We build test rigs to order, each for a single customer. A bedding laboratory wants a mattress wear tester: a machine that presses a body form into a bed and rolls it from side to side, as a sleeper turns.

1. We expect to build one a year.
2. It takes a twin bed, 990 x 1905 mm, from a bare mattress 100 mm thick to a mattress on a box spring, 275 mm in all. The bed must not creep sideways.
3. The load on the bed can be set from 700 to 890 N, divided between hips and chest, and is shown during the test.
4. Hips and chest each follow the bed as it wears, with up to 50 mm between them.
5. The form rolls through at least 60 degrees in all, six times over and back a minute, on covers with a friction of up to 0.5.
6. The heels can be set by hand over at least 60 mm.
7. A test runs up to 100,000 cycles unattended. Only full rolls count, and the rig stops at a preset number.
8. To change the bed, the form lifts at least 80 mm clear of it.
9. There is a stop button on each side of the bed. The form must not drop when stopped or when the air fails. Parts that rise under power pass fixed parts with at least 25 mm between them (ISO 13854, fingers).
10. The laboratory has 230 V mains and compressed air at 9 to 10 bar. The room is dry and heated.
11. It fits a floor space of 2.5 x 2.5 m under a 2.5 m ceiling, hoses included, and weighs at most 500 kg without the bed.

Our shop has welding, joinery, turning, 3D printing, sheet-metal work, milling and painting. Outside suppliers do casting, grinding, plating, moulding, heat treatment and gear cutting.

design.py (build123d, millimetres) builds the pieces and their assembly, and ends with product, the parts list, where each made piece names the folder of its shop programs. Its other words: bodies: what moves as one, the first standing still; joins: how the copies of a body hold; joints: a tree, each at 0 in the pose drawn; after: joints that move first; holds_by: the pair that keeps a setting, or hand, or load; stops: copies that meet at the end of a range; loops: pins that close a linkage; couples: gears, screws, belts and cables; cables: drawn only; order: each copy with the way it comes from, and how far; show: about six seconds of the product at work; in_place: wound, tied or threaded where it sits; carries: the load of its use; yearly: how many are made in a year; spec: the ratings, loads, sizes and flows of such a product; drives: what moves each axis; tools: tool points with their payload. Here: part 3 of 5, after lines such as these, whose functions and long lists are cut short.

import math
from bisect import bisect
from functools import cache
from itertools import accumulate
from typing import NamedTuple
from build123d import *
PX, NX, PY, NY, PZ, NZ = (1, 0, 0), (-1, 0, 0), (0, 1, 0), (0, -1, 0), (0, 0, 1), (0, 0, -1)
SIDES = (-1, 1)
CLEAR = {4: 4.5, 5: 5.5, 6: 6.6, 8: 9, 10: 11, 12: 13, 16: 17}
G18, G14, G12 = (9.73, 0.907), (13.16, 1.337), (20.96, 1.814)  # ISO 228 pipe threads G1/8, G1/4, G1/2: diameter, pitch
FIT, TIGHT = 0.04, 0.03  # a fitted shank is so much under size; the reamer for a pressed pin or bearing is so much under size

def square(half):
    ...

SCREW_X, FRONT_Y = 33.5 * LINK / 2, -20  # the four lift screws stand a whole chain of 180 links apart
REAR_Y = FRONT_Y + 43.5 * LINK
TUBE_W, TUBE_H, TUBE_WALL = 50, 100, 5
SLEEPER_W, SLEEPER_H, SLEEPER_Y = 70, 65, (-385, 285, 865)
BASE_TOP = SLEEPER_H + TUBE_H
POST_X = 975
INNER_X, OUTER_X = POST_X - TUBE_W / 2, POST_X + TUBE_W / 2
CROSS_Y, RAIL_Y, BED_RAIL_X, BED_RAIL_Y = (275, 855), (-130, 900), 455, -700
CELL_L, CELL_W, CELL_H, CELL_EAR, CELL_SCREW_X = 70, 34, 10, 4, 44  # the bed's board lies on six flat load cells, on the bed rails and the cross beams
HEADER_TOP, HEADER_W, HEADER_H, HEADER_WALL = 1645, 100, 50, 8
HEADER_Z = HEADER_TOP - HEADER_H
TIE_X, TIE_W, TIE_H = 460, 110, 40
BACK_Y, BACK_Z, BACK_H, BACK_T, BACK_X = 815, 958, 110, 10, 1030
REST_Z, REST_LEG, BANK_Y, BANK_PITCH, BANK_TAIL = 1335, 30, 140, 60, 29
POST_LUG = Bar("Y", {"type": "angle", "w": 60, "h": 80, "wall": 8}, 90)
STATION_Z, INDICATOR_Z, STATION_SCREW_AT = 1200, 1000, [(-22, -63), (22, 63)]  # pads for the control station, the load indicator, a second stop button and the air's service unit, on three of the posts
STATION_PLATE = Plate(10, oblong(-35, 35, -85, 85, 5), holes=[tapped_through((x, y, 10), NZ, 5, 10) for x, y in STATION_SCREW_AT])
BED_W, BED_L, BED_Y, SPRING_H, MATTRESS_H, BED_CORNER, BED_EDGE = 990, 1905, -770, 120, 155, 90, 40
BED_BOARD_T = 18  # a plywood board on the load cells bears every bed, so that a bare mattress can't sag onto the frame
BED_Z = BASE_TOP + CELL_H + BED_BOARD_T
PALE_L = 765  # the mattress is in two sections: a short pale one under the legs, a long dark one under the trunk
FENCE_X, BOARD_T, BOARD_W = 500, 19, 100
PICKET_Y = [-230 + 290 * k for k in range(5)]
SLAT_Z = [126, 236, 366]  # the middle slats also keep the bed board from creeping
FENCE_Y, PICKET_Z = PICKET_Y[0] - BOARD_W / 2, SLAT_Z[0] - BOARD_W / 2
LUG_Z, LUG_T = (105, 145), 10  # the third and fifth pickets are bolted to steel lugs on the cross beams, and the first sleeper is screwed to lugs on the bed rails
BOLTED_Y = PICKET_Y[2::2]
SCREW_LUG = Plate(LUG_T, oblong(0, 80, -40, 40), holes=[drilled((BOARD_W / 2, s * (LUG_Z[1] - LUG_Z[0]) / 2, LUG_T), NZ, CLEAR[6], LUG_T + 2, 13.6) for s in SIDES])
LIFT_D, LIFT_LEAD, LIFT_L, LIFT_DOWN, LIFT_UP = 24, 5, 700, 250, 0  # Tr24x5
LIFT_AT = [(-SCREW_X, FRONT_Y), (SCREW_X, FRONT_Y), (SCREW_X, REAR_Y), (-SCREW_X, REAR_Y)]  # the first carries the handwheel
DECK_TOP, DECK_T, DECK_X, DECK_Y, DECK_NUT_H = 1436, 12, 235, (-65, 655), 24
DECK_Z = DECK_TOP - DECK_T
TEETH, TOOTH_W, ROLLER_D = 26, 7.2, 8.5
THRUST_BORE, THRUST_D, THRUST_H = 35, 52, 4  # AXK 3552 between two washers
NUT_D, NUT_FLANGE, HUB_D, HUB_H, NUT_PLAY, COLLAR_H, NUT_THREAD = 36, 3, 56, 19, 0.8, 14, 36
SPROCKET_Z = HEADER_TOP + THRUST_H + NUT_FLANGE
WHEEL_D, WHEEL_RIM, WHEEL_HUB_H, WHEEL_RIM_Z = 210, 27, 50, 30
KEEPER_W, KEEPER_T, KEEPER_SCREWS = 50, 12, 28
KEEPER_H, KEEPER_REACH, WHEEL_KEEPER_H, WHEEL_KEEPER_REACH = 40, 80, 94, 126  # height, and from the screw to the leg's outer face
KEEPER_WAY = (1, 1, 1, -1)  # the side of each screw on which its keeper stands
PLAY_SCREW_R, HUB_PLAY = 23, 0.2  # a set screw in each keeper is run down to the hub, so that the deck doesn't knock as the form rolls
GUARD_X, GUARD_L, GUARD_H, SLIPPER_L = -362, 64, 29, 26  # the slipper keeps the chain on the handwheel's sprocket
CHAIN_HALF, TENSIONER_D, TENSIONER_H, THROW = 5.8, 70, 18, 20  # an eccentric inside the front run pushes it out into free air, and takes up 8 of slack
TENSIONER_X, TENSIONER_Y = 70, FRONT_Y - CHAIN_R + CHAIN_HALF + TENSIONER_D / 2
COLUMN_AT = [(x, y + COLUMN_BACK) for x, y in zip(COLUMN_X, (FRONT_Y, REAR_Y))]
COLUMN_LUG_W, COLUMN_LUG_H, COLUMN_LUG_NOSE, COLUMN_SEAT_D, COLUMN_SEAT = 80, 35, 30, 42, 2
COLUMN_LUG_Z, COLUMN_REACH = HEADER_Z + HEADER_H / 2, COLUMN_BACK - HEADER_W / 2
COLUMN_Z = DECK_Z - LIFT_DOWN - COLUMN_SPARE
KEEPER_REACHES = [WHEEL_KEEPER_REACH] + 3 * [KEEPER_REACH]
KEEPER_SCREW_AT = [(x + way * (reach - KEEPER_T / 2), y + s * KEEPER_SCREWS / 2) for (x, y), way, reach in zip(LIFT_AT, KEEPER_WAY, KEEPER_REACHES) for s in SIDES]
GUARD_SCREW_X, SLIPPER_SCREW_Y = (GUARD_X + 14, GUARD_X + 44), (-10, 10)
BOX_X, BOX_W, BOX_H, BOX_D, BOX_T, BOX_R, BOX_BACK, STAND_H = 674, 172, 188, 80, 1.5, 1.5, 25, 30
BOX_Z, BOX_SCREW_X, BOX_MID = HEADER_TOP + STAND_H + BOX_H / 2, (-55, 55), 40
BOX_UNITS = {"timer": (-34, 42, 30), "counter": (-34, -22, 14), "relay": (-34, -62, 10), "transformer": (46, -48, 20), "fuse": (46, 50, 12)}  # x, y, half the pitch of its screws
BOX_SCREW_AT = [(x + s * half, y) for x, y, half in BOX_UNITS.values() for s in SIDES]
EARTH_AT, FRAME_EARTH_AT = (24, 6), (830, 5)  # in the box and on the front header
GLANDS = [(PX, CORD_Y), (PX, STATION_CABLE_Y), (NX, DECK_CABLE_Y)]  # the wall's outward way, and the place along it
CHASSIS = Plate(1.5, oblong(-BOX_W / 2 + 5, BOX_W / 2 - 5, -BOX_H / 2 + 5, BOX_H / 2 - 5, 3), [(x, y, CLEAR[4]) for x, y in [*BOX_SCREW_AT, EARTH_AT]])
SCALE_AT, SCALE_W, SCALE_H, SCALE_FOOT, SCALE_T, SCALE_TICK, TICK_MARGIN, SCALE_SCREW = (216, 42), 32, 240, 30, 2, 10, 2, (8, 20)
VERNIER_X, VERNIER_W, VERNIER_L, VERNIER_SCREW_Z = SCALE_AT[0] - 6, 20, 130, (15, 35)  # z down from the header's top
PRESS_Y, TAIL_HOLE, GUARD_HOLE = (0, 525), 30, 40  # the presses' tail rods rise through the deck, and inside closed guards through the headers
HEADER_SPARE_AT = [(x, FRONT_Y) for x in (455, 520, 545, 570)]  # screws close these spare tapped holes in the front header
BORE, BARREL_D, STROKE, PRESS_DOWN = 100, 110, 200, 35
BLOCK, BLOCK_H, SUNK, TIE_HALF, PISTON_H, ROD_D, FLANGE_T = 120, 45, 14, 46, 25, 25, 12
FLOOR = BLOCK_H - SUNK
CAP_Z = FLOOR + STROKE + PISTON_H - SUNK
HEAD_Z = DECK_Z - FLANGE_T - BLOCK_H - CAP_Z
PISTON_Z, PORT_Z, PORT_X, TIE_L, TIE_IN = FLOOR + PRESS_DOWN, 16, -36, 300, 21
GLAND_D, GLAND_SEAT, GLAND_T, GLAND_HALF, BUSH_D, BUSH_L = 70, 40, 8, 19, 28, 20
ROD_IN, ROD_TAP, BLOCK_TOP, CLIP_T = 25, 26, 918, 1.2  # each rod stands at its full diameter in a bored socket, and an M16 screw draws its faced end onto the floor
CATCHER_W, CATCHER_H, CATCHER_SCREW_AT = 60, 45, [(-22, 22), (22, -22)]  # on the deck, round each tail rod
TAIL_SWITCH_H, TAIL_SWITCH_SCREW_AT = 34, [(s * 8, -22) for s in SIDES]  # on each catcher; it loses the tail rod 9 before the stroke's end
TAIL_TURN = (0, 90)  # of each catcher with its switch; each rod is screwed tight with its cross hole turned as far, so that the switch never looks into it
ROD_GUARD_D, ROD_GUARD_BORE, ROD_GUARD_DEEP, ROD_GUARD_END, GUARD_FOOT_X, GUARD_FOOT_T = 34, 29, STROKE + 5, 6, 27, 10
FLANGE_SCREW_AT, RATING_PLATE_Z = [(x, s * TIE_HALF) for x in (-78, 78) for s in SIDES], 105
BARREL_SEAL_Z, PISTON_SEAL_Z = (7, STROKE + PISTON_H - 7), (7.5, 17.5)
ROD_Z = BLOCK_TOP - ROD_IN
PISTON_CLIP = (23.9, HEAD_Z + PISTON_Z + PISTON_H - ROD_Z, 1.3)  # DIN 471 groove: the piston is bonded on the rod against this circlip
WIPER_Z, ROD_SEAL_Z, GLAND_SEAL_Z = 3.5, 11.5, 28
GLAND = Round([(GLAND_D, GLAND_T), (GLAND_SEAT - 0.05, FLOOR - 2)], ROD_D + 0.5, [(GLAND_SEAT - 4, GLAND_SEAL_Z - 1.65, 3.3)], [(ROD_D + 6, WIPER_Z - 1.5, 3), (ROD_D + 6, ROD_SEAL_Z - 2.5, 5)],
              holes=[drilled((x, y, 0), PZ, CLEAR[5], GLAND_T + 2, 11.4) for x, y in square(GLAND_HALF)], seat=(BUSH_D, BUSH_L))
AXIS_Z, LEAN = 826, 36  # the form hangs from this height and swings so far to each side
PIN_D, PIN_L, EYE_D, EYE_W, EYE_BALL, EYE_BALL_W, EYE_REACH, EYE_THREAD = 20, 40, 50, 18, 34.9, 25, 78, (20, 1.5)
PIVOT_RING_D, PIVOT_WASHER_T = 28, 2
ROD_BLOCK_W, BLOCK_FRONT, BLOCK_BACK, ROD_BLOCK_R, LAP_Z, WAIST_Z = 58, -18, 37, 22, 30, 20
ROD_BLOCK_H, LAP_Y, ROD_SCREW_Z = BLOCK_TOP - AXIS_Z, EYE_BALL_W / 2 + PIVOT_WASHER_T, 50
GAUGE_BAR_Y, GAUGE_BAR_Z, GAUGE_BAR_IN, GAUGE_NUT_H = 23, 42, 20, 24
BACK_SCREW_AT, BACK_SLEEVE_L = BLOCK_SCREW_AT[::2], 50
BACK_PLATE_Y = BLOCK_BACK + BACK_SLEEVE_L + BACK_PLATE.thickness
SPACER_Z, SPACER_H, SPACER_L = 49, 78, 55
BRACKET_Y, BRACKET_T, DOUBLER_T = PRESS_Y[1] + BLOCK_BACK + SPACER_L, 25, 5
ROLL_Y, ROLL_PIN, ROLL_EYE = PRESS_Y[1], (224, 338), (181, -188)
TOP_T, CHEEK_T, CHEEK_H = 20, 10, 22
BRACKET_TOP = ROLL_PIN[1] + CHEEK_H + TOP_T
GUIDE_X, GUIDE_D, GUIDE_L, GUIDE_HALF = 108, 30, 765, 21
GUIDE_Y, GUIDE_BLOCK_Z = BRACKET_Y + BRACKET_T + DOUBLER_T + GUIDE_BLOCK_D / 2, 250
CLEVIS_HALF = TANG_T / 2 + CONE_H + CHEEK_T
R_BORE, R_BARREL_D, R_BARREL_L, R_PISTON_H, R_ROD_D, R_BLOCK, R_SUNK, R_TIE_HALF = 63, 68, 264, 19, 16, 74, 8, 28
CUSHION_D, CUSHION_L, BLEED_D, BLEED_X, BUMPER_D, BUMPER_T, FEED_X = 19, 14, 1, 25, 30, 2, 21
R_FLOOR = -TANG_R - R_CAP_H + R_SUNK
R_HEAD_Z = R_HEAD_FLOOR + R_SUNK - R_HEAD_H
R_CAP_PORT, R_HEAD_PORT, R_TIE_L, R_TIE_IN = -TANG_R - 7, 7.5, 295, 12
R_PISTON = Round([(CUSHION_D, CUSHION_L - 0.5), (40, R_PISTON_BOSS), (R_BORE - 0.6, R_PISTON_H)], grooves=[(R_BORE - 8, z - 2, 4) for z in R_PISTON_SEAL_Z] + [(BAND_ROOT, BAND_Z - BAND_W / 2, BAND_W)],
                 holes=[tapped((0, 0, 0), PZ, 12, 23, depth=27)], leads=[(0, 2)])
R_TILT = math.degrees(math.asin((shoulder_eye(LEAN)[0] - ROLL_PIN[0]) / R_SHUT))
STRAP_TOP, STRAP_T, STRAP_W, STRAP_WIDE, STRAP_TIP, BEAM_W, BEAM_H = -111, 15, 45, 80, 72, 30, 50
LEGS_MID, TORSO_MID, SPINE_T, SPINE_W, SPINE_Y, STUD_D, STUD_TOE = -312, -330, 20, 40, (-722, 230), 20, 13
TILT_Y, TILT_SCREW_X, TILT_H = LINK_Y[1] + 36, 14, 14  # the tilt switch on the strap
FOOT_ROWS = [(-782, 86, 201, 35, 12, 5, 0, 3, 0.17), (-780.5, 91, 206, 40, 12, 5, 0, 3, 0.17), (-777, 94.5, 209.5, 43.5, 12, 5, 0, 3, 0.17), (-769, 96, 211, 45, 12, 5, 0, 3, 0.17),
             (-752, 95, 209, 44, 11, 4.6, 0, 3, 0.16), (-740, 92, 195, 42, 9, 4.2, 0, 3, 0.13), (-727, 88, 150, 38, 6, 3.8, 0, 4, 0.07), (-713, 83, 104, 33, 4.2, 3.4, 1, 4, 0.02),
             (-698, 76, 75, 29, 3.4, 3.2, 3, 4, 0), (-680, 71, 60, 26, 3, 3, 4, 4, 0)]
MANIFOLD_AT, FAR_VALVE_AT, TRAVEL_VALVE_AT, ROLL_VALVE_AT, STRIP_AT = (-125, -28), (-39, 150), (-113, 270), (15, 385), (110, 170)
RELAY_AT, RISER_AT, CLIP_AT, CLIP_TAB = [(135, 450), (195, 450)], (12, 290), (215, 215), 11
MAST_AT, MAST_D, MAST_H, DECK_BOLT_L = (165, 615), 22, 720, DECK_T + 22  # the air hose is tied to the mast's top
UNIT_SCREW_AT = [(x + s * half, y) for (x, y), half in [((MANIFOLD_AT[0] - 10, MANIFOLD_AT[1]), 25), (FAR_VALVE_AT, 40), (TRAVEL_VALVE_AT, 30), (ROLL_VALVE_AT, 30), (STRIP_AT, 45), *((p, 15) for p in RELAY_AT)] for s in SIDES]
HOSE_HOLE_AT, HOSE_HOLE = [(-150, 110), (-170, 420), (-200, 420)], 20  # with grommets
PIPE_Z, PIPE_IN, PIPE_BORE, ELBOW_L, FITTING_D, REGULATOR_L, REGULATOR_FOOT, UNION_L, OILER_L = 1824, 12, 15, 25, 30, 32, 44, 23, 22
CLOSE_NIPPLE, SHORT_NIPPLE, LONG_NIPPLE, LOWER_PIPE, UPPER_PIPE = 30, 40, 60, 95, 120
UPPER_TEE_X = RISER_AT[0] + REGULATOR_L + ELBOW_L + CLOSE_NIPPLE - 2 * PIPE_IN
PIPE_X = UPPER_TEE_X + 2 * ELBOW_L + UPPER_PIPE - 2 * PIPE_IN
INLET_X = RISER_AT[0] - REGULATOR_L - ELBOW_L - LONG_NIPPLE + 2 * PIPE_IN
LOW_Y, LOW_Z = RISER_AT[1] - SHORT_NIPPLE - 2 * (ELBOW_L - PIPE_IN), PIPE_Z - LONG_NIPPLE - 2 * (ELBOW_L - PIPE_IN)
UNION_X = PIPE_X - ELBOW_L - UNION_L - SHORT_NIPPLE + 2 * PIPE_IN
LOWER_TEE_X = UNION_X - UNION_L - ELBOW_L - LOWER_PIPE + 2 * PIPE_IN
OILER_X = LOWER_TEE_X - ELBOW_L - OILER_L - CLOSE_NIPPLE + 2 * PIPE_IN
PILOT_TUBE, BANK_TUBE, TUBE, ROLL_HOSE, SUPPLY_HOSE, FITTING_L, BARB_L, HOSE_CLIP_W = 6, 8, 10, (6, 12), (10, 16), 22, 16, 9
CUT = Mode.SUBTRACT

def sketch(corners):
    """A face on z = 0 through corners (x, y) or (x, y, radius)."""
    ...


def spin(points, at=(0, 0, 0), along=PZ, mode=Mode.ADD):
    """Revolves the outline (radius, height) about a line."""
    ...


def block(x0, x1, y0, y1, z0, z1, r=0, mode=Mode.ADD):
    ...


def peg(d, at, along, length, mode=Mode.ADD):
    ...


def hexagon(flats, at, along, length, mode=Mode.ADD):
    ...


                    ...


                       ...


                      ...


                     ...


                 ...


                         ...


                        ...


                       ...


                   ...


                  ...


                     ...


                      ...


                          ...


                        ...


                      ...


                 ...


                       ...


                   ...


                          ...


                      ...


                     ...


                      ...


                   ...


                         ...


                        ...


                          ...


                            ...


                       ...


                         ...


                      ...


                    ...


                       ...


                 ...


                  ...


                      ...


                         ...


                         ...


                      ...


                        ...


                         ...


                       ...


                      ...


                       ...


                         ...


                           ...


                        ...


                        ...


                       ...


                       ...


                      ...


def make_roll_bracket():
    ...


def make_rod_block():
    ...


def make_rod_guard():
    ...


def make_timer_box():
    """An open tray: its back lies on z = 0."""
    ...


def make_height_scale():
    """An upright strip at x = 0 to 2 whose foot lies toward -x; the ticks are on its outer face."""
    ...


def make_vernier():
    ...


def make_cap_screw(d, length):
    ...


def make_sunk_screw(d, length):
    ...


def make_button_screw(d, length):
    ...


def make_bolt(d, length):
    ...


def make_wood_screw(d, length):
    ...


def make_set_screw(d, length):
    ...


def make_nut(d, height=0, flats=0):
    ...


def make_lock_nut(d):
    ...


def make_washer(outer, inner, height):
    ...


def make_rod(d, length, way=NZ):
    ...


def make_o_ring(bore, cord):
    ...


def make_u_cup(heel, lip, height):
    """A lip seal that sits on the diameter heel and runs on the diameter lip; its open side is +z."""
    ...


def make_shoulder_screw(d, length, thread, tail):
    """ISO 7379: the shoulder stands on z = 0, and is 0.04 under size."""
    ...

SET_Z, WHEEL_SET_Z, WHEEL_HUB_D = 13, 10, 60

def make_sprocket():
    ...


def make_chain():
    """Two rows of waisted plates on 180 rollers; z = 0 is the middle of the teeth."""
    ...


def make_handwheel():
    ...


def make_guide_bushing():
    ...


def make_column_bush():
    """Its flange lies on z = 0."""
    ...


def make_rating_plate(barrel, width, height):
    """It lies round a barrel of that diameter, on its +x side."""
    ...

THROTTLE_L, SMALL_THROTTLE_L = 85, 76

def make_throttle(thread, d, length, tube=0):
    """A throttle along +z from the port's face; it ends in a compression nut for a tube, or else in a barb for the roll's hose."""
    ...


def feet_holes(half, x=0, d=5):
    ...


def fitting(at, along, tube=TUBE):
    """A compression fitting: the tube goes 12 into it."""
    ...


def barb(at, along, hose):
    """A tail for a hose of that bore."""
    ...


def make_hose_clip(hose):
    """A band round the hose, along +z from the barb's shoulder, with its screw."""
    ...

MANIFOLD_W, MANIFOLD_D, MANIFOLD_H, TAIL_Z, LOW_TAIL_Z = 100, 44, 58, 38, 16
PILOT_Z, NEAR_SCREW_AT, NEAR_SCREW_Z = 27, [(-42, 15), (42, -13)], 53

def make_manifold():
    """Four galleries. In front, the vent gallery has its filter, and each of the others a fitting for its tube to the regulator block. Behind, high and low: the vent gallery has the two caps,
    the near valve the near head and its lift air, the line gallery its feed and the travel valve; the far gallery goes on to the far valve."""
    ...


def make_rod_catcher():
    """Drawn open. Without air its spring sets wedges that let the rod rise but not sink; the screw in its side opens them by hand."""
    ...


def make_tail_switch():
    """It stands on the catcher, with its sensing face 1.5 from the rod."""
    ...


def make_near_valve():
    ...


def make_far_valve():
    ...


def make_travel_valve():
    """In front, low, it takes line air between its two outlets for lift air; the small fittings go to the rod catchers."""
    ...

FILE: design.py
ROLL_OUTLETS = [(42, 12, 30), (42, -12, 30)]  # to the cap and the head


def make_roll_valve():
    with BuildPart() as part:
        block(-42, 42, -25, 25, 0, 50, 4)
        spin([(0, 50), (36, 50), (36, 104), (28, 116), (12, 121), (0, 121)])
        for at in ROLL_OUTLETS:
            barb(at, PX, ROLL_HOSE)
        fitting((-42, 0, 30), NX)
        for y in (-16, 16):
            peg(12, (-42, y, 14), NX, 20)  # silencers
        block(-12, 12, -46, -30, 70, 94, 2)  # plug
        feet_holes(30)
    return part.part


def make_deck_relay():
    with BuildPart() as part:
        block(-26, 26, -24, 24, 0, 52, 3)
        block(-23, 23, -20, 20, 52, 128, 4)
        for x in (-15, 0, 15):
            peg(7, (x, -24, 40), NY, 4)
        peg(20, (0, 20, 100), PY, 3)  # dial for the delay
        feet_holes(15)
    return part.part


WAY_X = [10 * k + 5 for k in range(-6, 6)]


def make_terminal_strip():
    with BuildPart() as part:
        block(-64, 64, -13, 13, 0, 14)
        for x in WAY_X:
            block(x - 4, x + 4, -11, 11, 14, 20)
        feet_holes(45)
    return part.part


def make_tilt_switch():
    """It senses the slope of its y axis, whatever the roll about it."""
    with BuildPart() as part:
        block(-20, 20, -14, 14, 0, TILT_H, 3)
        for s in SIDES:
            peg(CLEAR[4], (s * TILT_SCREW_X, 0, 0), PZ, TILT_H, CUT)
    return part.part


@cache
def make_load_cell():
    """A rubber-faced pad between two ears."""
    with BuildPart() as part:
        block(-CELL_SCREW_X - 8, CELL_SCREW_X + 8, -CELL_W / 2, CELL_W / 2, 0, CELL_EAR, 4)
        block(-CELL_L / 2, CELL_L / 2, -CELL_W / 2, CELL_W / 2, CELL_EAR, CELL_H, 2)
        feet_holes(CELL_SCREW_X, d=CLEAR[5])
    return part.part


def ports(*mouths):
    """G1/2 sockets at (distance, way) from the origin, open to each other."""
    for reach, way in mouths:
        peg(G12[0], Vector(way) * reach, -Vector(way), PIPE_IN + 1, CUT)
        peg(PIPE_BORE, (0, 0, 0), way, reach, CUT)


GAUGE_X, GAUGE_Z, BELL_THREAD = 22, -33, (36, 1.5)


def make_regulator_body():
    with BuildPart() as part:
        spin([(0, -REGULATOR_FOOT), (15, -REGULATOR_FOOT), (19, -24), (24, -20), (24, 12), (28, 14), (28, 20), (0, 20)])
        peg(FITTING_D + 4, (-REGULATOR_L, 0, 0), PX, 2 * REGULATOR_L)
        ports((REGULATOR_L, PX), (REGULATOR_L, NX))
        peg(14, (0, 0, GAUGE_Z), NX, GAUGE_X)
        peg(10, (0, 0, -REGULATOR_FOOT), PZ, 14, CUT)
        peg(G18[0], (-GAUGE_X, 0, GAUGE_Z), PX, 9, CUT)
        peg(BELL_THREAD[0], (0, 0, 20), NZ, 7, CUT)
    return part.part


def make_regulator_bell():
    with BuildPart() as part:
        spin([(0, 14), (BELL_THREAD[0] / 2, 14), (BELL_THREAD[0] / 2, 20), (24, 20), (22, 28), (18, 68), (13, 76), (6, 78), (6, 84), (3.5, 84), (3.5, 100), (0, 100)])
        peg(5, (-34, 0, 93), PX, 68)
    return part.part


def make_regulator_gauge():
    with BuildPart() as part:
        spin([(0, -10), (18, -10), (22, -5), (22, 9), (0, 9)], (-29, 0, 0))
        hexagon(12, (0, 0, 0), NX, 10)
        peg(G18[0], (0, 0, 0), PX, 8)
    return part.part


@cache
def make_elbow():
    with BuildPart() as part:
        Sphere(FITTING_D / 2 + 0.5, rotation=(45, 30, 0))
        for way in (PX, PZ):
            spin([(0, 0), (FITTING_D / 2 - 1, 0), (FITTING_D / 2 - 1, ELBOW_L - 6), (FITTING_D / 2 + 1, ELBOW_L - 6), (FITTING_D / 2 + 1, ELBOW_L), (0, ELBOW_L)] if way == PX else
                 [(0, 0), (FITTING_D / 2 - 1.2, 0), (FITTING_D / 2 - 1.2, ELBOW_L - 6), (FITTING_D / 2 + 1, ELBOW_L - 6), (FITTING_D / 2 + 1, ELBOW_L), (0, ELBOW_L)], along=way)
        Sphere(PIPE_BORE / 2 + 0.5, rotation=(45, 30, 0), mode=CUT)
        ports((ELBOW_L, PX), (ELBOW_L, PZ))
    return part.part


def make_union():
    with BuildPart() as part:
        peg(FITTING_D, (-UNION_L, 0, 0), PX, 2 * UNION_L)
        hexagon(41, (-8, 0, 0), PX, 16)
        ports((UNION_L, PX), (UNION_L, NX))
    return part.part


@cache
def make_tee():
    """Its run lies along x, its branch points down."""
    with BuildPart() as part:
        peg(FITTING_D, (-ELBOW_L, 0, 0), PX, 2 * ELBOW_L)
        peg(FITTING_D - 2, (0, 0, 0), NZ, ELBOW_L)
        for way in (PX, NX, NZ):
            peg(FITTING_D + 2, Vector(way) * ELBOW_L, -Vector(way), 6)
        peg(G12[0], (0, 0, -ELBOW_L), PZ, PIPE_IN + 1, CUT)
        peg(PIPE_BORE - 2, (0, 0, 0), NZ, ELBOW_L, CUT)
        ports((ELBOW_L, PX), (ELBOW_L, NX))
    return part.part


def make_pipe_plug():
    with BuildPart() as part:
        peg(G12[0], (0, 0, 0), NZ, PIPE_IN)
        hexagon(27, (0, 0, 0), PZ, 7)
    return part.part


def make_branch_fitting():
    with BuildPart() as part:
        add(make_pipe_plug())
        fitting((0, 0, 0), PZ)
        peg(TUBE - 2, (0, 0, 0), NZ, PIPE_IN, CUT)
    return part.part


BOWL_TOP, BOWL_THREAD = -42, (33, 1.5)


def make_lubricator():
    """Its head, with the sight dome on top and the bowl's clamp ring below."""
    with BuildPart() as part:
        spin([(0, BOWL_TOP), (22, BOWL_TOP), (24, -38), (22, -32), (17, -30), (17, 14), (13, 20), (11, 22), (10, 40), (7, 45), (0, 46)])
        peg(FITTING_D - 2, (-OILER_L, 0, 0), PX, 2 * OILER_L)
        fitting((-OILER_L, 0, 0), NX)
        ports((OILER_L, PX))
        peg(TUBE - 2, (0, 0, 0), NX, OILER_L, CUT)
        peg(BOWL_THREAD[0], (0, 0, BOWL_TOP), PZ, 9, CUT)
    return part.part


def make_lubricator_bowl():
    with BuildPart() as part:
        spin([(0, -86), (14, -86), (18, -80), (18, BOWL_TOP), (BOWL_THREAD[0] / 2, BOWL_TOP), (BOWL_THREAD[0] / 2, BOWL_TOP + 8), (0, BOWL_TOP + 8)])
    return part.part


def make_inlet():
    with BuildPart() as part:
        peg(G12[0], (0, 0, 0), NZ, PIPE_IN)
        hexagon(24, (0, 0, 0), PZ, FITTING_L - BARB_L)
        barb((0, 0, 0), PZ, SUPPLY_HOSE)
        peg(SUPPLY_HOSE[0] - 1.5, (0, 0, 0), NZ, PIPE_IN, CUT)
    return part.part


def pad_feet():
    """Two ears for the screws of a station plate."""
    for x, y in STATION_SCREW_AT:
        block(x - 7, x + 7, *sorted((0, y + math.copysign(10, y))), 0, 4, 3)
        peg(CLEAR[5], (x, y, 0), PZ, 4, CUT)


SERVICE_W, SERVICE_MID = 60, 30  # the service unit stands on z = 0 with +y up; the air runs along +x, through the filter and then the dump valve


def make_dump_valve():
    with BuildPart() as part:
        block(-SERVICE_W / 2, SERVICE_W / 2, -32, 32, 0, 2 * SERVICE_MID)
        pad_feet()
        peg(22, (0, -32, SERVICE_MID), NY, 50)  # silencer
        barb((SERVICE_W / 2, 0, SERVICE_MID), PX, SUPPLY_HOSE)
        peg(SUPPLY_HOSE[0] - 1.5, (SERVICE_W / 2, 0, SERVICE_MID), NX, SERVICE_W, CUT)
    return part.part


def make_dump_valve_coil():
    with BuildPart() as part:
        spin([(0, 0), (15, 0), (15, 40), (12, 44), (0, 44)], (-8, 32, SERVICE_MID), PY)
    return part.part


def make_air_filter():
    """Its head with the plug for the shop's quick coupling, and its bowl with the drain."""
    with BuildPart() as part:
        block(-1.5 * SERVICE_W, -SERVICE_W / 2, -32, 32, 0, 2 * SERVICE_MID)
        spin([(0, 0), (24, 0), (24, 85), (16, 98), (6, 100), (6, 112), (0, 112)], (-SERVICE_W, -32, SERVICE_MID), NY)
        hexagon(24, (-1.5 * SERVICE_W, 0, SERVICE_MID), NX, 8)
        peg(12, (-1.5 * SERVICE_W, 0, SERVICE_MID), NX, 30)
        peg(SUPPLY_HOSE[0] - 1.5, (-SERVICE_W / 2, 0, SERVICE_MID), NX, SERVICE_W + 30, CUT)
    return part.part


def make_regulator_bank():
    """A balance regulator with its gauge for each press, and their pre-regulator between them, on one block behind x = 0. The middle fitting is the inlet; the rear one serves the near press, the front one the far."""
    with BuildPart() as part:
        block(-50, 0, -90, 90, -40, 14, 3)
        for s in SIDES:
            spin([(0, 14), (20, 14), (16, 50), (19, 52), (19, 70), (0, 70)], (-25, s * BANK_PITCH, 0))
            peg(63, (-50, s * BANK_PITCH, -13), NX, 22)
        hexagon(19, (-25, 0, 14), PZ, 40)
        for k in (-1, 0, 1):
            fitting((0, k * BANK_PITCH, -BANK_TAIL), PX, BANK_TUBE)
        for s in SIDES:
            peg(6, (0, s * BANK_PITCH, 0), NX, 14, CUT)
    return part.part


def box_unit(name, w, h, depth):
    """The case of a unit in the timer box, standing on z = 0."""
    block(-w / 2, w / 2, -h / 2, h / 2, 0, depth, 3)
    feet_holes(BOX_UNITS[name][2], d=4)


def make_timer():
    with BuildPart() as part:
        box_unit("timer", 88, 88, 52)
        spin([(0, 52), (44, 52), (44, 66), (40, 70), (35, 70), (34, 64), (0, 64)])
    return part.part


def make_timer_dial():
    with BuildPart() as part:
        spin([(0, 64), (32, 64), (32, 69), (8, 70), (6, 77), (0, 77)])
        with PolarLocations(26, 12), Locations((0, 0, 69.2)):
            Box(6, 1, 1, mode=CUT)
    return part.part


def make_counter():
    with BuildPart() as part:
        box_unit("counter", 46, 30, 66)
        block(-18, 18, -2, 10, 64, 66, mode=CUT)
        peg(7, (0, -9, 66), PZ, 4)
    return part.part


def make_stop_relay():
    with BuildPart() as part:
        box_unit("relay", 44, 40, 24)
        peg(30, (0, 0, 24), PZ, 34)
    return part.part


def make_transformer():
    with BuildPart() as part:
        box_unit("transformer", 60, 50, 40)
        block(-20, 20, -30, 30, 6, 52, 4)
        feet_holes(BOX_UNITS["transformer"][2], d=4)
    return part.part


def make_fuse_block():
    with BuildPart() as part:
        box_unit("fuse", 36, 50, 16)
        peg(12, (6, 12, 16), PZ, 9)  # fuse cap
        block(0, 14, -16, 2, 16, 21)  # rocker
    return part.part


STATION_H, STATION_D = 110, 55
STOP_GLANDS = [(-19, 1), (3, 1), (10, -1)]  # x, and on top or below: to the control station, the timer box and the dump valve


def button_case(glands):
    """It stands on z = 0, with +y up."""
    block(-34, 34, -STATION_H / 2, STATION_H / 2, 0, STATION_D, 6)
    pad_feet()
    for x, side in glands:
        peg(18, (x, side * STATION_H / 2, 30), (0, side, 0), 22)


def make_control_station():
    """The start, run and raise buttons lie under the stop button."""
    with BuildPart() as part:
        button_case([(0, s) for s in SIDES])
        for x in (-22, 0, 22):
            peg(18, (x, -30, STATION_D), PZ, 10)
    return part.part


def make_load_indicator():
    with BuildPart() as part:
        button_case([(0, s) for s in SIDES])
        block(-28, 28, 8, 38, STATION_D - 1, STATION_D, mode=CUT)  # display
        for x in (-16, 16):
            peg(14, (x, -25, STATION_D), PZ, 3)  # tare and mode keys
    return part.part


def make_stop_box():
    with BuildPart() as part:
        button_case(STOP_GLANDS)
    return part.part


def make_stop_button(y):
    with BuildPart() as part:
        spin([(0, 0), (15, 0), (15, 8), (9, 9), (9, 16), (20, 17), (20, 23), (13, 29), (0, 30)], (0, y, STATION_D))
    return part.part


def make_grommet():
    with BuildPart() as part:
        r = HOSE_HOLE / 2
        spin([(6, -3), (r - 1, -3), (r + 1, 0), (r, 0), (r, DECK_T), (r + 3, DECK_T), (r + 3, DECK_T + 2), (6, DECK_T + 2)])
    return part.part


def make_cable_clip():
    """The cable runs along y."""
    with BuildPart() as part:
        block(-CLIP_TAB - 6, 0, -6, 6, 0, 2)
        peg(10, (0, -6, 5), PY, 12)
        peg(7, (0, -6, 5), PY, 12, CUT)
        peg(CLEAR[4], (-CLIP_TAB, 0, 0), PZ, 2, CUT)
    return part.part


def make_cord_gland():
    with BuildPart() as part:
        spin([(0, -8), (8, -8), (8, 0), (7.6, 0), (7.6, 5.5), (10.6, 5.5), (10.6, 19), (7.6, 25), (0, 25)])
        hexagon(19, (0, 0, 0), PZ, 3.5)
        peg(8, (0, 0, -8), PZ, 33, CUT)
    return part.part


def make_bed_board():
    with BuildPart() as part:
        block(-BED_W / 2, BED_W / 2, 0, BED_L, 0, BED_BOARD_T, 20)
    return part.part


def make_box_spring():
    with BuildPart() as part:
        block(-BED_W / 2, BED_W / 2, 0, BED_L, 0, SPRING_H, BED_CORNER)
        fillet(part.faces().sort_by(Axis.Z)[-1].edges(), 10)
    return part.part


def make_mattress(length):
    """A section, from the bed's end at y = 0."""
    with BuildPart() as part:
        extrude(sketch([(-BED_W / 2, 0, BED_CORNER), (BED_W / 2, 0, BED_CORNER), (BED_W / 2, length, BED_EDGE + 5), (-BED_W / 2, length, BED_EDGE + 5)]), MATTRESS_H, dir=PZ)
        fillet(part.faces().sort_by(Axis.Z)[-1].edges(), BED_EDGE)
        fillet(part.faces().sort_by(Axis.Z)[0].edges(), 12)
    return part.part


# ================================================================ places
def on(at, z=PZ, x=None):
    return Plane(at, x_dir=x, z_dir=z).location


OVER = Rot(180, 0, 0)
POST_AT = [(s, y) for s in SIDES for y in (FRONT_Y, REAR_Y)]
FORM = Pos(0, 0, AXIS_Z) * Rot(0, -LEAN, 0)
LEGS, TORSO = FORM * Pos(0, 0, LEGS_MID), FORM * Pos(0, 0, TORSO_MID)
PRESSES = [Pos(0, y, HEAD_Z) for y in PRESS_Y]
CAP = Pos(0, 0, CAP_Z + BLOCK_H) * OVER
PRESS_GLANDS = [p * end * Pos(0, 0, -GLAND_T) for p in PRESSES for end in (Pos(), CAP)]
PIVOTS = [Pos(0, y, AXIS_Z) for y in PRESS_Y]
CLEVIS = Pos(ROLL_PIN[0], ROLL_Y, AXIS_Z + ROLL_PIN[1])
ROLLER = CLEVIS * Rot(0, -R_TILT, 0)
BRACKET_BACK = on((0, BRACKET_Y + BRACKET_T, AXIS_Z), NY, PX)
BRACKET_FACE = BRACKET_BACK * Pos(0, 0, BRACKET_T)
SPROCKETS = [Pos(x, y, SPROCKET_Z) * Rot(0, 0, 180 + 90 * k) for k, (x, y) in enumerate(LIFT_AT)]
WHEEL = SPROCKETS[0] * Pos(0, 0, HUB_H)
KEEPERS = [Pos(x + way * reach, y - way * KEEPER_W / 2, HEADER_TOP + height) * (Rot(0, 180, 0) if way > 0 else OVER)
           for (x, y), way, reach, height in zip(LIFT_AT, KEEPER_WAY, KEEPER_REACHES, [WHEEL_KEEPER_H] + 3 * [KEEPER_H])]
BOX = on((BOX_X, BOX_BACK, BOX_Z), NY, PX)
IN_BOX = {name: BOX * Pos(x, y, BOX_T + CHASSIS.thickness) for name, (x, y, _) in BOX_UNITS.items()}
TILT_SWITCH = FORM * Pos(0, TILT_Y, STRAP_TOP)
CELLS = [Pos(s * BED_RAIL_X, y, BASE_TOP) * Rot(0, 0, turn) for y, turn in zip((SLEEPER_Y[0], *CROSS_Y), (90, 0, 0)) for s in SIDES]
SCREW_LUGS = ([on((s * (FENCE_X + 2 * BOARD_T), y - BOARD_W / 2, sum(LUG_Z) / 2), (s, 0, 0), PY) for s in SIDES for y in BOLTED_Y]
              + [on((s * (BED_RAIL_X - TUBE_W / 2), SLEEPER_Y[0], SLEEPER_H), PZ, (-s, 0, 0)) for s in SIDES])
STATION, STOP_BOX, INDICATOR = (on((s * POST_X, FRONT_Y - TUBE_H / 2 - STATION_PLATE.thickness, z), NY, PX) for s, z in ((-1, STATION_Z), (1, STATION_Z), (-1, INDICATOR_Z)))
SERVICE = on((OUTER_X + STATION_PLATE.thickness, REAR_Y, STATION_Z), PX, PY)
GLAND_PLACES = [BOX * on((out[0] * BOX_W / 2, y, BOX_MID), out) for out, y in GLANDS]
CATCHERS = [Pos(0, y, DECK_TOP) * Rot(0, 0, turn) for y, turn in zip(PRESS_Y, TAIL_TURN)]
GUIDE = Pos(GUIDE_X, GUIDE_Y, AXIS_Z + GUIDE_BLOCK_Z)
REGULATOR, OILER, TEES = Pos(*RISER_AT, PIPE_Z), Pos(OILER_X, LOW_Y, LOW_Z), [Pos(UPPER_TEE_X, RISER_AT[1], PIPE_Z), Pos(LOWER_TEE_X, LOW_Y, LOW_Z)]
INLET = on((INLET_X, RISER_AT[1] + ELBOW_L, PIPE_Z), PY)
ROLL_PORTS = [ROLLER * on((R_BLOCK / 2, 0, z), PX, PZ) for z in (R_CAP_PORT, R_HEAD_Z + R_HEAD_PORT)]
# The shoulders of the barbs, with z along the hose.
CYLINDER_BARBS = [place * Pos(0, 0, SMALL_THROTTLE_L - BARB_L) for place in ROLL_PORTS]
VALVE_BARBS = [Pos(*ROLL_VALVE_AT, DECK_TOP) * on(at, PX, PZ) * Pos(0, 0, FITTING_L - BARB_L) for at in ROLL_OUTLETS]
SUPPLY_BARBS = [place * Pos(0, 0, FITTING_L - BARB_L) for place in (SERVICE * on((SERVICE_W / 2, 0, SERVICE_MID), PX, PZ), INLET)]
ELBOW_SEAT, BANK_Z = ELBOW_L - PIPE_IN, REST_Z + 18
R_PISTON_Z = R_FLOOR - BUMPER_T - R_PISTON.length


def spot(place, x=0, y=0, z=0):
    return list((place * Pos(x, y, z)).position)


def way(place, direction):
    return list(Vector(spot(place, *direction)) - place.position)


if __name__ == "__main__":
    assembly = Compound(children=[
        *[Pos(-OUTER_X, y, SLEEPER_H / 2) * make_sleeper() for y in SLEEPER_Y],  # Sleeper

        *[Pos(-INNER_X, y, BASE_TOP - TUBE_H / 2) * make_cross_beam() for y in CROSS_Y],  # Cross beam
        *[Pos(s * POST_X, RAIL_Y[0], BASE_TOP - TUBE_H / 2) * make_base_rail() for s in SIDES],  # Base rail
        *[Pos(s * BED_RAIL_X, BED_RAIL_Y, BASE_TOP - TUBE_H / 2) * make_bed_rail() for s in SIDES],  # Bed rail
        *[Pos(s * POST_X, y, BASE_TOP) * make_post() for s, y in POST_AT],  # Post
        Pos(-OUTER_X, FRONT_Y, HEADER_TOP) * OVER * make_front_header(),  # Front header-1
        Pos(-OUTER_X, REAR_Y, HEADER_TOP) * OVER * make_rear_header(),  # Rear header-1
        *[Pos(s * TIE_X, FRONT_Y - HEADER_W / 2, HEADER_Z) * Rot(0, 90, 0) * make_header_tie() for s in SIDES],  # Header tie
        *[Pos(x, y - COLUMN_REACH, COLUMN_LUG_Z) * make_column_lug() for x, y in COLUMN_AT],  # Column lug
        *[on((s * INNER_X, y - 43 - 3 * s, HEADER_Z), (0, s, 0), (-s, 0, 0)) * make_gusset() for s, y in POST_AT],  # Gusset
        *[on((s * (INNER_X - 3) - 3, y + 20, 100), PX, PY) * make_cleat() for s, y in POST_AT],  # Cleat
        *[Pos(s * OUTER_X, REAR_Y - s * POST_LUG.length / 2, 190) * Rot(0, 0, 90 - 90 * s) * make_post_lug() for s in SIDES],  # Post lug
        Pos(-INNER_X, FRONT_Y - TUBE_H / 2, REST_Z) * make_hose_rest(),  # Hose rest-1
        *[place * Pos(0, 0, -STATION_PLATE.thickness) * make_station_plate() for place in (STATION, STOP_BOX, SERVICE, INDICATOR)],  # Station plate
        *[Pos(s * POST_X, REAR_Y + TUBE_H / 2, BACK_Z) * make_back_spacer() for s in SIDES],  # Back spacer
        Pos(-BACK_X, BACK_Y + BACK_T / 2, BACK_Z) * make_back_beam(),  # Back beam-1
        *[on((s * POST_X, BACK_Y + BACK_T, BACK_Z), PY) * make_bolt(12, 30) for s in SIDES],  # Back bolt
        *[Pos(*p, HEADER_TOP) * make_button_screw(5, 6) for p in HEADER_SPARE_AT],  # Header screw
        *[Pos(s * (FENCE_X + BOARD_T / 2), FENCE_Y, z) * Rot(0, 90 - 90 * s, 0) * make_slat() for s in SIDES for z in SLAT_Z[1:]],  # Slat
        *[Pos(s * (FENCE_X + BOARD_T / 2), FENCE_Y, SLAT_Z[0]) * Rot(0, 90 - 90 * s, 0) * make_short_slat() for s in SIDES],  # Short slat
        *[Pos(s * (FENCE_X + 1.5 * BOARD_T), y, PICKET_Z) * Rot(0, 0, 90 - 90 * s) * make_picket() for s in SIDES for y in PICKET_Y if y not in BOLTED_Y],  # Picket
        *[Pos(s * (FENCE_X + 1.5 * BOARD_T), y, PICKET_Z) * Rot(0, 0, 90 - 90 * s) * make_bolted_picket() for s in SIDES for y in BOLTED_Y],  # Bolted picket
        *[on((s * FENCE_X, y, z), (-s, 0, 0)) * make_wood_screw(4, 35) for s in SIDES for z, count in zip(SLAT_Z, (2, 5, 5)) for y in PICKET_Y[:count]],  # Slat screw
        *[place * make_screw_lug() for place in SCREW_LUGS],  # Screw lug
        *[place * Pos(h.at) * make_sunk_screw(6, 40) for place in SCREW_LUGS[:4] for h in SCREW_LUG.holes],  # Fence bolt
        *[place * on((*h.at[:2], -BOARD_T), NZ) * make_washer(18, 6.4, 1.6) for place in SCREW_LUGS[:4] for h in SCREW_LUG.holes],  # Fence washer
        *[place * on((*h.at[:2], -BOARD_T - 1.6), NZ) * make_lock_nut(6) for place in SCREW_LUGS[:4] for h in SCREW_LUG.holes],  # Fence nut
        *[place * Pos(*h.at[:2], LUG_T - 1.8) * make_wood_screw(5, 40) for place in SCREW_LUGS[4:] for h in SCREW_LUG.holes],  # Sleeper screw
        *[place * make_load_cell() for place in CELLS],  # Load cell
        *[place * Pos(s * CELL_SCREW_X, 0, CELL_EAR) * make_cap_screw(5, 12) for place in CELLS for s in SIDES],  # Load cell screw
        Pos(0, BED_Y, BED_Z - BED_BOARD_T) * make_bed_board(),  # Bed board-1
        Pos(0, BED_Y, BED_Z) * make_box_spring(),  # Box spring-1
        Pos(0, BED_Y, BED_Z + SPRING_H) * make_mattress(PALE_L),  # Foot mattress-1
        Pos(0, BED_Y + BED_L, BED_Z + SPRING_H) * Rot(0, 0, 180) * make_mattress(BED_L - PALE_L),  # Trunk mattress-1
        Pos(-INNER_X, BANK_Y, BANK_Z) * make_regulator_bank(),  # Regulator bank-1
        *[on((4 - INNER_X, BANK_Y + s * BANK_PITCH, BANK_Z), PX) * make_cap_screw(6, 16) for s in SIDES],  # Bank screw

        *[Pos(x, y, HEADER_TOP) * make_washer(THRUST_D, THRUST_BORE, THRUST_H) for x, y in LIFT_AT],  # Thrust bearing
        Pos(*LIFT_AT[0], HEADER_TOP - HEADER_WALL) * make_wheel_nut(),  # Wheel nut-1
        *[Pos(x, y, HEADER_TOP - HEADER_WALL) * make_lift_nut() for x, y in LIFT_AT[1:]],  # Lift nut
        *[place * make_sprocket() for place in SPROCKETS],  # Sprocket
        WHEEL * make_handwheel(),  # Handwheel-1
        *[place * on((NUT_D / 2 + 9.98, 0, z), PX) * make_set_screw(6, 10) for place, z in [*((p, SET_Z) for p in SPROCKETS), (WHEEL, WHEEL_SET_Z)]],  # Hub screw
        Pos(0, 0, SPROCKET_Z + TOOTH_W / 2) * make_chain(),  # Chain-1
        KEEPERS[0] * make_wheel_keeper(),  # Wheel keeper-1
        *[place * make_keeper() for place in KEEPERS[1:]],  # Keeper
        *[on((x, y, HEADER_TOP - HEADER_WALL), NZ) * make_cap_screw(6, 20) for x, y in KEEPER_SCREW_AT + [(x, FRONT_Y) for x in GUARD_SCREW_X]],  # Keeper screw
        *[Pos(x + side * PLAY_SCREW_R, y, SPROCKET_Z + hub + HUB_PLAY + 16) * make_set_screw(6, 16) for (x, y), side, hub in zip(LIFT_AT, KEEPER_WAY, [HUB_H + WHEEL_HUB_H] + 3 * [HUB_H])],  # Play screw
        Pos(TENSIONER_X, TENSIONER_Y, HEADER_TOP) * make_chain_tensioner(),  # Chain tensioner-1
        Pos(TENSIONER_X, TENSIONER_Y - THROW, HEADER_TOP + TENSIONER_H) * make_washer(16, 8.4, 1.6),  # Tensioner washer-1
        Pos(TENSIONER_X, TENSIONER_Y - THROW, HEADER_TOP + TENSIONER_H + 1.6) * make_bolt(8, 30),  # Tensioner bolt-1
        *[Pos(*at, COLUMN_Z) * make_guide_column() for at in COLUMN_AT],  # Guide column
        *[Pos(*at, COLUMN_LUG_Z + COLUMN_LUG_H / 2) * make_cap_screw(16, 55) for at in COLUMN_AT],  # Column screw
        on((VERNIER_X, FRONT_Y + HEADER_W / 2 + SCALE_T, HEADER_TOP), NY, PX) * make_vernier(),  # Vernier-1
        *[on((VERNIER_X, FRONT_Y + HEADER_W / 2 + SCALE_T, HEADER_TOP - z), PY) * make_cap_screw(4, 10) for z in VERNIER_SCREW_Z],  # Vernier screw
        Pos(GUARD_X, FRONT_Y, HEADER_TOP + GUARD_H / 2) * make_chain_guard(),  # Chain guard-1
        Pos(GUARD_X + GUARD_L, FRONT_Y, HEADER_TOP + GUARD_H / 2) * make_chain_slipper(),  # Chain slipper-1
        *[on((GUARD_X + GUARD_L + SLIPPER_L, FRONT_Y + y, HEADER_TOP + GUARD_H / 2 + 6), PX) * make_sunk_screw(5, 35) for y in SLIPPER_SCREW_Y],  # Slipper screw
        *[place * make_name_plate() for place in (on((-8, FRONT_Y - HEADER_W / 2, HEADER_TOP - 24), NY, PX), FORM * on((0, FOOT_ROWS[0][0], -144), NY, PX))],  # Name plate

        Pos(BOX_X - BOX_W / 2, BOX_BACK - BOX_MID, HEADER_TOP + STAND_H / 2) * make_box_stand(),  # Box stand-1
        BOX * make_timer_box(),  # Timer box-1
        *[BOX * on((x, BOX_T - BOX_H / 2, BOX_MID), PY) * make_cap_screw(6, 40) for x in BOX_SCREW_X],  # Box screw
        BOX * Pos(0, 0, BOX_T) * make_chassis(),  # Chassis-1
        IN_BOX["timer"] * make_timer(),  # Timer-1
        IN_BOX["timer"] * make_timer_dial(),  # Timer dial-1
        IN_BOX["counter"] * make_counter(),  # Cycle counter-1
        IN_BOX["relay"] * make_stop_relay(),  # Stop relay-1
        IN_BOX["transformer"] * make_transformer(),  # Transformer-1
        IN_BOX["fuse"] * make_fuse_block(),  # Fuse block-1
        *[BOX * on((x, y, 0), NZ) * make_cap_screw(4, 12) for x, y in BOX_SCREW_AT],  # Chassis screw
        BOX * on((*EARTH_AT, 0), NZ) * make_cap_screw(4, 12),  # Earth screw-1
        *[place * make_washer(8, 4.3, 0.5) for place in (BOX * Pos(*EARTH_AT, BOX_T + CHASSIS.thickness), Pos(*FRAME_EARTH_AT, HEADER_TOP))],  # Earth lock washer
        Pos(*FRAME_EARTH_AT, HEADER_TOP + 0.5) * make_cap_screw(4, 8),  # Frame earth screw-1
        BOX * Pos(*EARTH_AT, BOX_T + CHASSIS.thickness + 0.5) * make_nut(4),  # Earth nut-1
        *[place * make_cord_gland() for place in GLAND_PLACES],  # Cord gland
        *[place * on((0, 0, -BOX_T), NZ) * make_nut(16, 5, 20) for place in GLAND_PLACES],  # Gland nut
        STATION * make_control_station(),  # Control station-1
        STATION * make_stop_button(22),  # Stop button-1
        INDICATOR * make_load_indicator(),  # Load indicator-1
        STOP_BOX * make_stop_box(),  # Stop box-1
        STOP_BOX * make_stop_button(0),  # Second stop button-1
        SERVICE * make_dump_valve(),  # Dump valve-1
        SERVICE * make_dump_valve_coil(),  # Dump valve coil-1
        SERVICE * make_air_filter(),  # Air filter-1
        *[place * Pos(x, y, 4) * make_cap_screw(5, 12) for place in (STATION, STOP_BOX, SERVICE, INDICATOR) for x, y in STATION_SCREW_AT],  # Station screw

        Pos(0, 0, DECK_Z) * make_deck(),  # Deck-1
        *[Pos(x, y, DECK_Z - DECK_NUT_H) * make_rod(LIFT_D, LIFT_L, PZ) for x, y in LIFT_AT],  # Lift screw
        *[Pos(x, y, DECK_TOP) * make_nut(LIFT_D, DECK_NUT_H, 36) for x, y in LIFT_AT],  # Upper deck nut
        *[Pos(x, y, DECK_Z - DECK_NUT_H) * make_nut(LIFT_D, DECK_NUT_H, 36) for x, y in LIFT_AT],  # Lower deck nut
        *[Pos(*LIFT_AT[0], z) * make_washer(44, LIFT_D, COLLAR_H) for z in (HEADER_TOP - HEADER_WALL - LIFT_UP - COLLAR_H, HEADER_TOP + WHEEL_KEEPER_H + LIFT_DOWN)],  # Stop collar
        *[Pos(*at, DECK_TOP) * make_column_bush() for at in COLUMN_AT],  # Column bush
        Pos(GUIDE_X, GUIDE_Y, DECK_TOP) * make_guide_bushing(),  # Guide bushing-1
        *[Pos(GUIDE_X + x, GUIDE_Y + y, DECK_TOP + 10) * make_cap_screw(6, 20) for x, y in square(GUIDE_HALF)],  # Bushing screw
        Pos(*SCALE_AT, DECK_TOP) * Rot(0, 0, -90) * make_height_scale(),  # Height scale-1
        *[Pos(SCALE_AT[0] + s * SCALE_SCREW[0], SCALE_AT[1] + SCALE_SCREW[1], DECK_TOP + SCALE_T) * make_cap_screw(4, 12) for s in SIDES],  # Scale screw
        Pos(*MANIFOLD_AT, DECK_TOP) * make_manifold(),  # Manifold-1
        Pos(*MANIFOLD_AT, DECK_TOP + MANIFOLD_H) * make_near_valve(),  # Near valve-1
        *[Pos(*MANIFOLD_AT, DECK_TOP + MANIFOLD_H) * Pos(x, y, NEAR_SCREW_Z) * make_cap_screw(4, 60) for x, y in NEAR_SCREW_AT],  # Near valve screw
        Pos(*FAR_VALVE_AT, DECK_TOP) * make_far_valve(),  # Far valve-1
        Pos(*TRAVEL_VALVE_AT, DECK_TOP) * make_travel_valve(),  # Travel valve-1
        Pos(*ROLL_VALVE_AT, DECK_TOP) * make_roll_valve(),  # Roll valve-1
        Pos(*STRIP_AT, DECK_TOP) * make_terminal_strip(),  # Terminal strip-1
        *[Pos(x, y, DECK_TOP) * make_deck_relay() for x, y in RELAY_AT],  # Valve relay
        *[on((x, y, DECK_Z), NZ) * make_cap_screw(5, 20) for x, y in UNIT_SCREW_AT],  # Unit screw
        *[Pos(x, y, DECK_Z) * make_grommet() for x, y in HOSE_HOLE_AT],  # Grommet
        Pos(*CLIP_AT, DECK_TOP) * make_cable_clip(),  # Cable clip-1
        Pos(CLIP_AT[0] - CLIP_TAB, CLIP_AT[1], DECK_TOP + 2) * make_cap_screw(4, 12),  # Clip screw-1
        Pos(*RISER_AT, DECK_TOP - DECK_BOLT_L) * make_riser(),  # Riser-1
        Pos(*RISER_AT, DECK_TOP) * make_nut(16),  # Riser nut-1
        Pos(*MAST_AT, DECK_TOP - DECK_BOLT_L) * make_hose_mast(),  # Hose mast-1
        *[on((*at, DECK_Z), NZ) * make_lock_nut(16) for at in (RISER_AT, MAST_AT)],  # Mast nut
        REGULATOR * make_regulator_body(),  # Regulator body-1
        REGULATOR * make_regulator_bell(),  # Regulator bell-1
        REGULATOR * Pos(-GAUGE_X, 0, GAUGE_Z) * make_regulator_gauge(),  # Regulator gauge-1
        *[place * make_tee() for place in TEES],  # Tee
        *[place * on((-ELBOW_SEAT, 0, 0), NX) * make_washer(G12[0], PIPE_BORE, CLOSE_NIPPLE) for place in TEES],  # Close nipple
        TEES[0] * on((0, 0, -ELBOW_L), NZ) * make_pipe_plug(),  # Pipe plug-1
        TEES[1] * on((0, 0, -ELBOW_L), NZ) * make_branch_fitting(),  # Branch fitting-1
        TEES[0] * on((ELBOW_SEAT, 0, 0), PX) * make_washer(G12[0], PIPE_BORE, UPPER_PIPE),  # Upper pipe-1
        on((UNION_X - UNION_L + PIPE_IN, LOW_Y, LOW_Z), NX) * make_washer(G12[0], PIPE_BORE, LOWER_PIPE),  # Lower pipe-1
        *[place * make_washer(G12[0], PIPE_BORE, LONG_NIPPLE) for place in (on((PIPE_X, LOW_Y, PIPE_Z - ELBOW_SEAT), NZ), REGULATOR * on((PIPE_IN - REGULATOR_L, 0, 0), NX))],  # Long nipple
        *[place * make_washer(G12[0], PIPE_BORE, SHORT_NIPPLE) for place in (on((PIPE_X, RISER_AT[1] - ELBOW_SEAT, PIPE_Z), NY), on((PIPE_X - ELBOW_SEAT, LOW_Y, LOW_Z), NX))],  # Short nipple
        *[on(*p) * make_elbow() for p in (((PIPE_X, RISER_AT[1], PIPE_Z), NY, NX), ((PIPE_X, LOW_Y, PIPE_Z), NZ, PY), ((PIPE_X, LOW_Y, LOW_Z), PZ, NX), ((INLET_X, RISER_AT[1], PIPE_Z), PY, PX))],  # Elbow
        Pos(UNION_X, LOW_Y, LOW_Z) * make_union(),  # Union-1
        OILER * make_lubricator(),  # Lubricator-1
        OILER * make_lubricator_bowl(),  # Lubricator bowl-1
        INLET * make_inlet(),  # Air inlet-1
        *[place * make_washer(*SUPPLY_HOSE[::-1], BARB_L) for place in SUPPLY_BARBS],  # Supply hose end
        *[place * make_hose_clip(SUPPLY_HOSE) for place in SUPPLY_BARBS],  # Supply hose clip
        *[place * make_washer(*ROLL_HOSE[::-1], BARB_L) for place in VALVE_BARBS + CYLINDER_BARBS],  # Roll hose end
        *[place * make_hose_clip(ROLL_HOSE) for place in VALVE_BARBS + CYLINDER_BARBS],  # Roll hose clip

        *[p * make_press_head() for p in PRESSES],  # Press head
        *[p * CAP * make_press_cap() for p in PRESSES],  # Press cap
        *[p * Pos(0, 0, FLOOR) * make_press_barrel() for p in PRESSES],  # Press barrel
        *[p * Pos(0, 0, FLOOR + z) * make_o_ring(BARREL_D - 4, 2.5) for p in PRESSES for z in BARREL_SEAL_Z],  # Barrel O-ring
        *[g * make_press_gland() for g in PRESS_GLANDS],  # Press gland
        *[g * Pos(0, 0, GLAND.length - BUSH_L) * make_washer(BUSH_D + FIT, ROD_D + 0.02, BUSH_L) for g in PRESS_GLANDS],  # Rod bush
        *[g * Pos(0, 0, GLAND_SEAL_Z) * make_o_ring(GLAND_SEAT - 4, 2.5) for g in PRESS_GLANDS],  # Gland O-ring
        *[g * Pos(0, 0, ROD_SEAL_Z) * make_u_cup(ROD_D + 6, ROD_D, 4.5) for g in PRESS_GLANDS],  # Rod seal
        *[g * Pos(0, 0, WIPER_Z) * OVER * make_u_cup(ROD_D + 6, ROD_D, 2.8) for g in PRESS_GLANDS],  # Rod wiper
        *[g * on((x, y, 0), NZ) * make_sunk_screw(5, 20) for g in PRESS_GLANDS for x, y in square(GLAND_HALF)],  # Gland screw
        *[p * Pos(0, 0, PISTON_Z) * make_press_piston() for p in PRESSES],  # Press piston
        *[p * Pos(0, 0, PISTON_Z + z) * Rot(turn, 0, 0) * make_u_cup(BORE - 10, BORE, 5.5) for p in PRESSES for z, turn in zip(PISTON_SEAL_Z, (180, 0))],  # Piston seal
        *[Pos(0, y, ROD_Z) * Rot(0, 0, turn) * make_press_rod() for y, turn in zip(PRESS_Y, TAIL_TURN)],  # Press rod
        *[Pos(0, y, ROD_Z + PISTON_CLIP[1]) * make_washer(33, PISTON_CLIP[0], CLIP_T) for y in PRESS_Y],  # Piston circlip
        *[p * Pos(x, y, BLOCK_H - TIE_IN + TIE_L) * make_rod(10, TIE_L) for p in PRESSES for x, y in square(TIE_HALF)],  # Tie rod
        *[p * Pos(x, y, CAP_Z + BLOCK_H) * make_nut(10) for p in PRESSES for x, y in square(TIE_HALF)],  # Tie nut
        *[p * Pos(0, 0, CAP_Z + BLOCK_H) * make_press_flange() for p in PRESSES],  # Press flange
        *[Pos(x, y0 + y, DECK_TOP) * make_lock_nut(10) for y0 in PRESS_Y for x, y in square(TIE_HALF)],  # Mounting nut
        *[p * CAP * Pos(x, y) * make_washer(16, 8.4, 1.6) for p in PRESSES for x, y in FLANGE_SCREW_AT],  # Flange washer
        *[p * CAP * Pos(x, y, 1.6) * make_cap_screw(8, 25) for p in PRESSES for x, y in FLANGE_SCREW_AT],  # Flange screw
        PRESSES[0] * Pos(0, 0, RATING_PLATE_Z) * Rot(0, 0, -121) * make_rating_plate(BARREL_D, 24, 60),  # Press rating plate-1
        *[place * make_rod_catcher() for place in CATCHERS],  # Rod catcher
        *[place * Pos(x, y, CATCHER_H) * make_cap_screw(6, 55) for place in CATCHERS for x, y in CATCHER_SCREW_AT],  # Catcher screw
        *[place * Pos(0, 0, CATCHER_H) * make_tail_switch() for place in CATCHERS],  # Tail switch
        *[place * Pos(0, 0, CATCHER_H + TAIL_SWITCH_H) * make_guard_foot() for place in CATCHERS],  # Guard foot
        *[place * Pos(x, y, CATCHER_H + TAIL_SWITCH_H + GUARD_FOOT_T) * make_cap_screw(4, 50) for place in CATCHERS for x, y in TAIL_SWITCH_SCREW_AT],  # Tail switch screw
        *[place * Pos(0, 0, CATCHER_H) * make_rod_guard() for place in CATCHERS],  # Rod guard
        *[place * on((ROD_GUARD_D / 2 + 9.98, 0, CATCHER_H + TAIL_SWITCH_H + GUARD_FOOT_T / 2), PX) * make_set_screw(6, 10) for place in CATCHERS],  # Guard screw
        *[p * end * on((-BLOCK / 2, 0, PORT_Z), NX, x) * make_throttle(G14, 26, THROTTLE_L, TUBE) for p in PRESSES for end, x in ((Pos(), PZ), (CAP, PY))],  # Press throttle

        *[p * make_rod_block() for p in PIVOTS],  # Rod block
        *[p * on((0, 0, ROD_SCREW_Z), NZ) * make_cap_screw(16, 40) for p in PIVOTS],  # Rod screw
        *[p * on((0, LAP_Y, 0), NY) * make_shoulder_screw(PIN_D, PIN_L, 16, 22) for p in PIVOTS],  # Pivot pin
        *[p * on((0, LAP_Y, 0), NY) * make_washer(PIVOT_RING_D, PIN_D + 0.1, PIVOT_WASHER_T) for p in PIVOTS],  # Pivot washer
        PIVOTS[0] * on((0, LAP_Y - PIN_L, 0), PY) * make_pivot_spacer(),  # Pivot spacer-1
        *[PIVOTS[0] * on((x, BLOCK_BACK, z), PY) * make_washer(20, 10.5, BACK_SLEEVE_L) for x, z in BACK_SCREW_AT],  # Back plate sleeve
        PIVOTS[0] * on((0, BACK_PLATE_Y, 0), NY, PX) * make_back_plate(),  # Back plate-1
        *[PIVOTS[0] * on((x, BACK_PLATE_Y, z), PY) * make_bolt(10, 70) for x, z in BACK_SCREW_AT],  # Back plate bolt

        PIVOTS[1] * on((GAUGE_BAR_IN - ROD_BLOCK_W / 2, GAUGE_BAR_Y, GAUGE_BAR_Z), NX) * make_gauge_bar(),  # Gauge bar-1
        PIVOTS[1] * on((-ROD_BLOCK_W / 2, GAUGE_BAR_Y, GAUGE_BAR_Z), NX) * make_nut(16, GAUGE_NUT_H),  # Gauge bar nut-1
        PIVOTS[1] * Pos(0, BLOCK_BACK, SPACER_Z) * make_bracket_spacer(),  # Bracket spacer-1
        BRACKET_BACK * make_roll_bracket(),  # Roll bracket-1
        Pos(0, 0, AXIS_Z + BRACKET_TOP - TOP_T) * make_bracket_top(),  # Bracket top-1
        CLEVIS * on((0, CHEEK_T - CLEVIS_HALF, 0), NY, PX) * make_front_cheek(),  # Front cheek-1
        CLEVIS * on((0, CLEVIS_HALF, 0), NY, PX) * make_rear_cheek(),  # Rear cheek-1
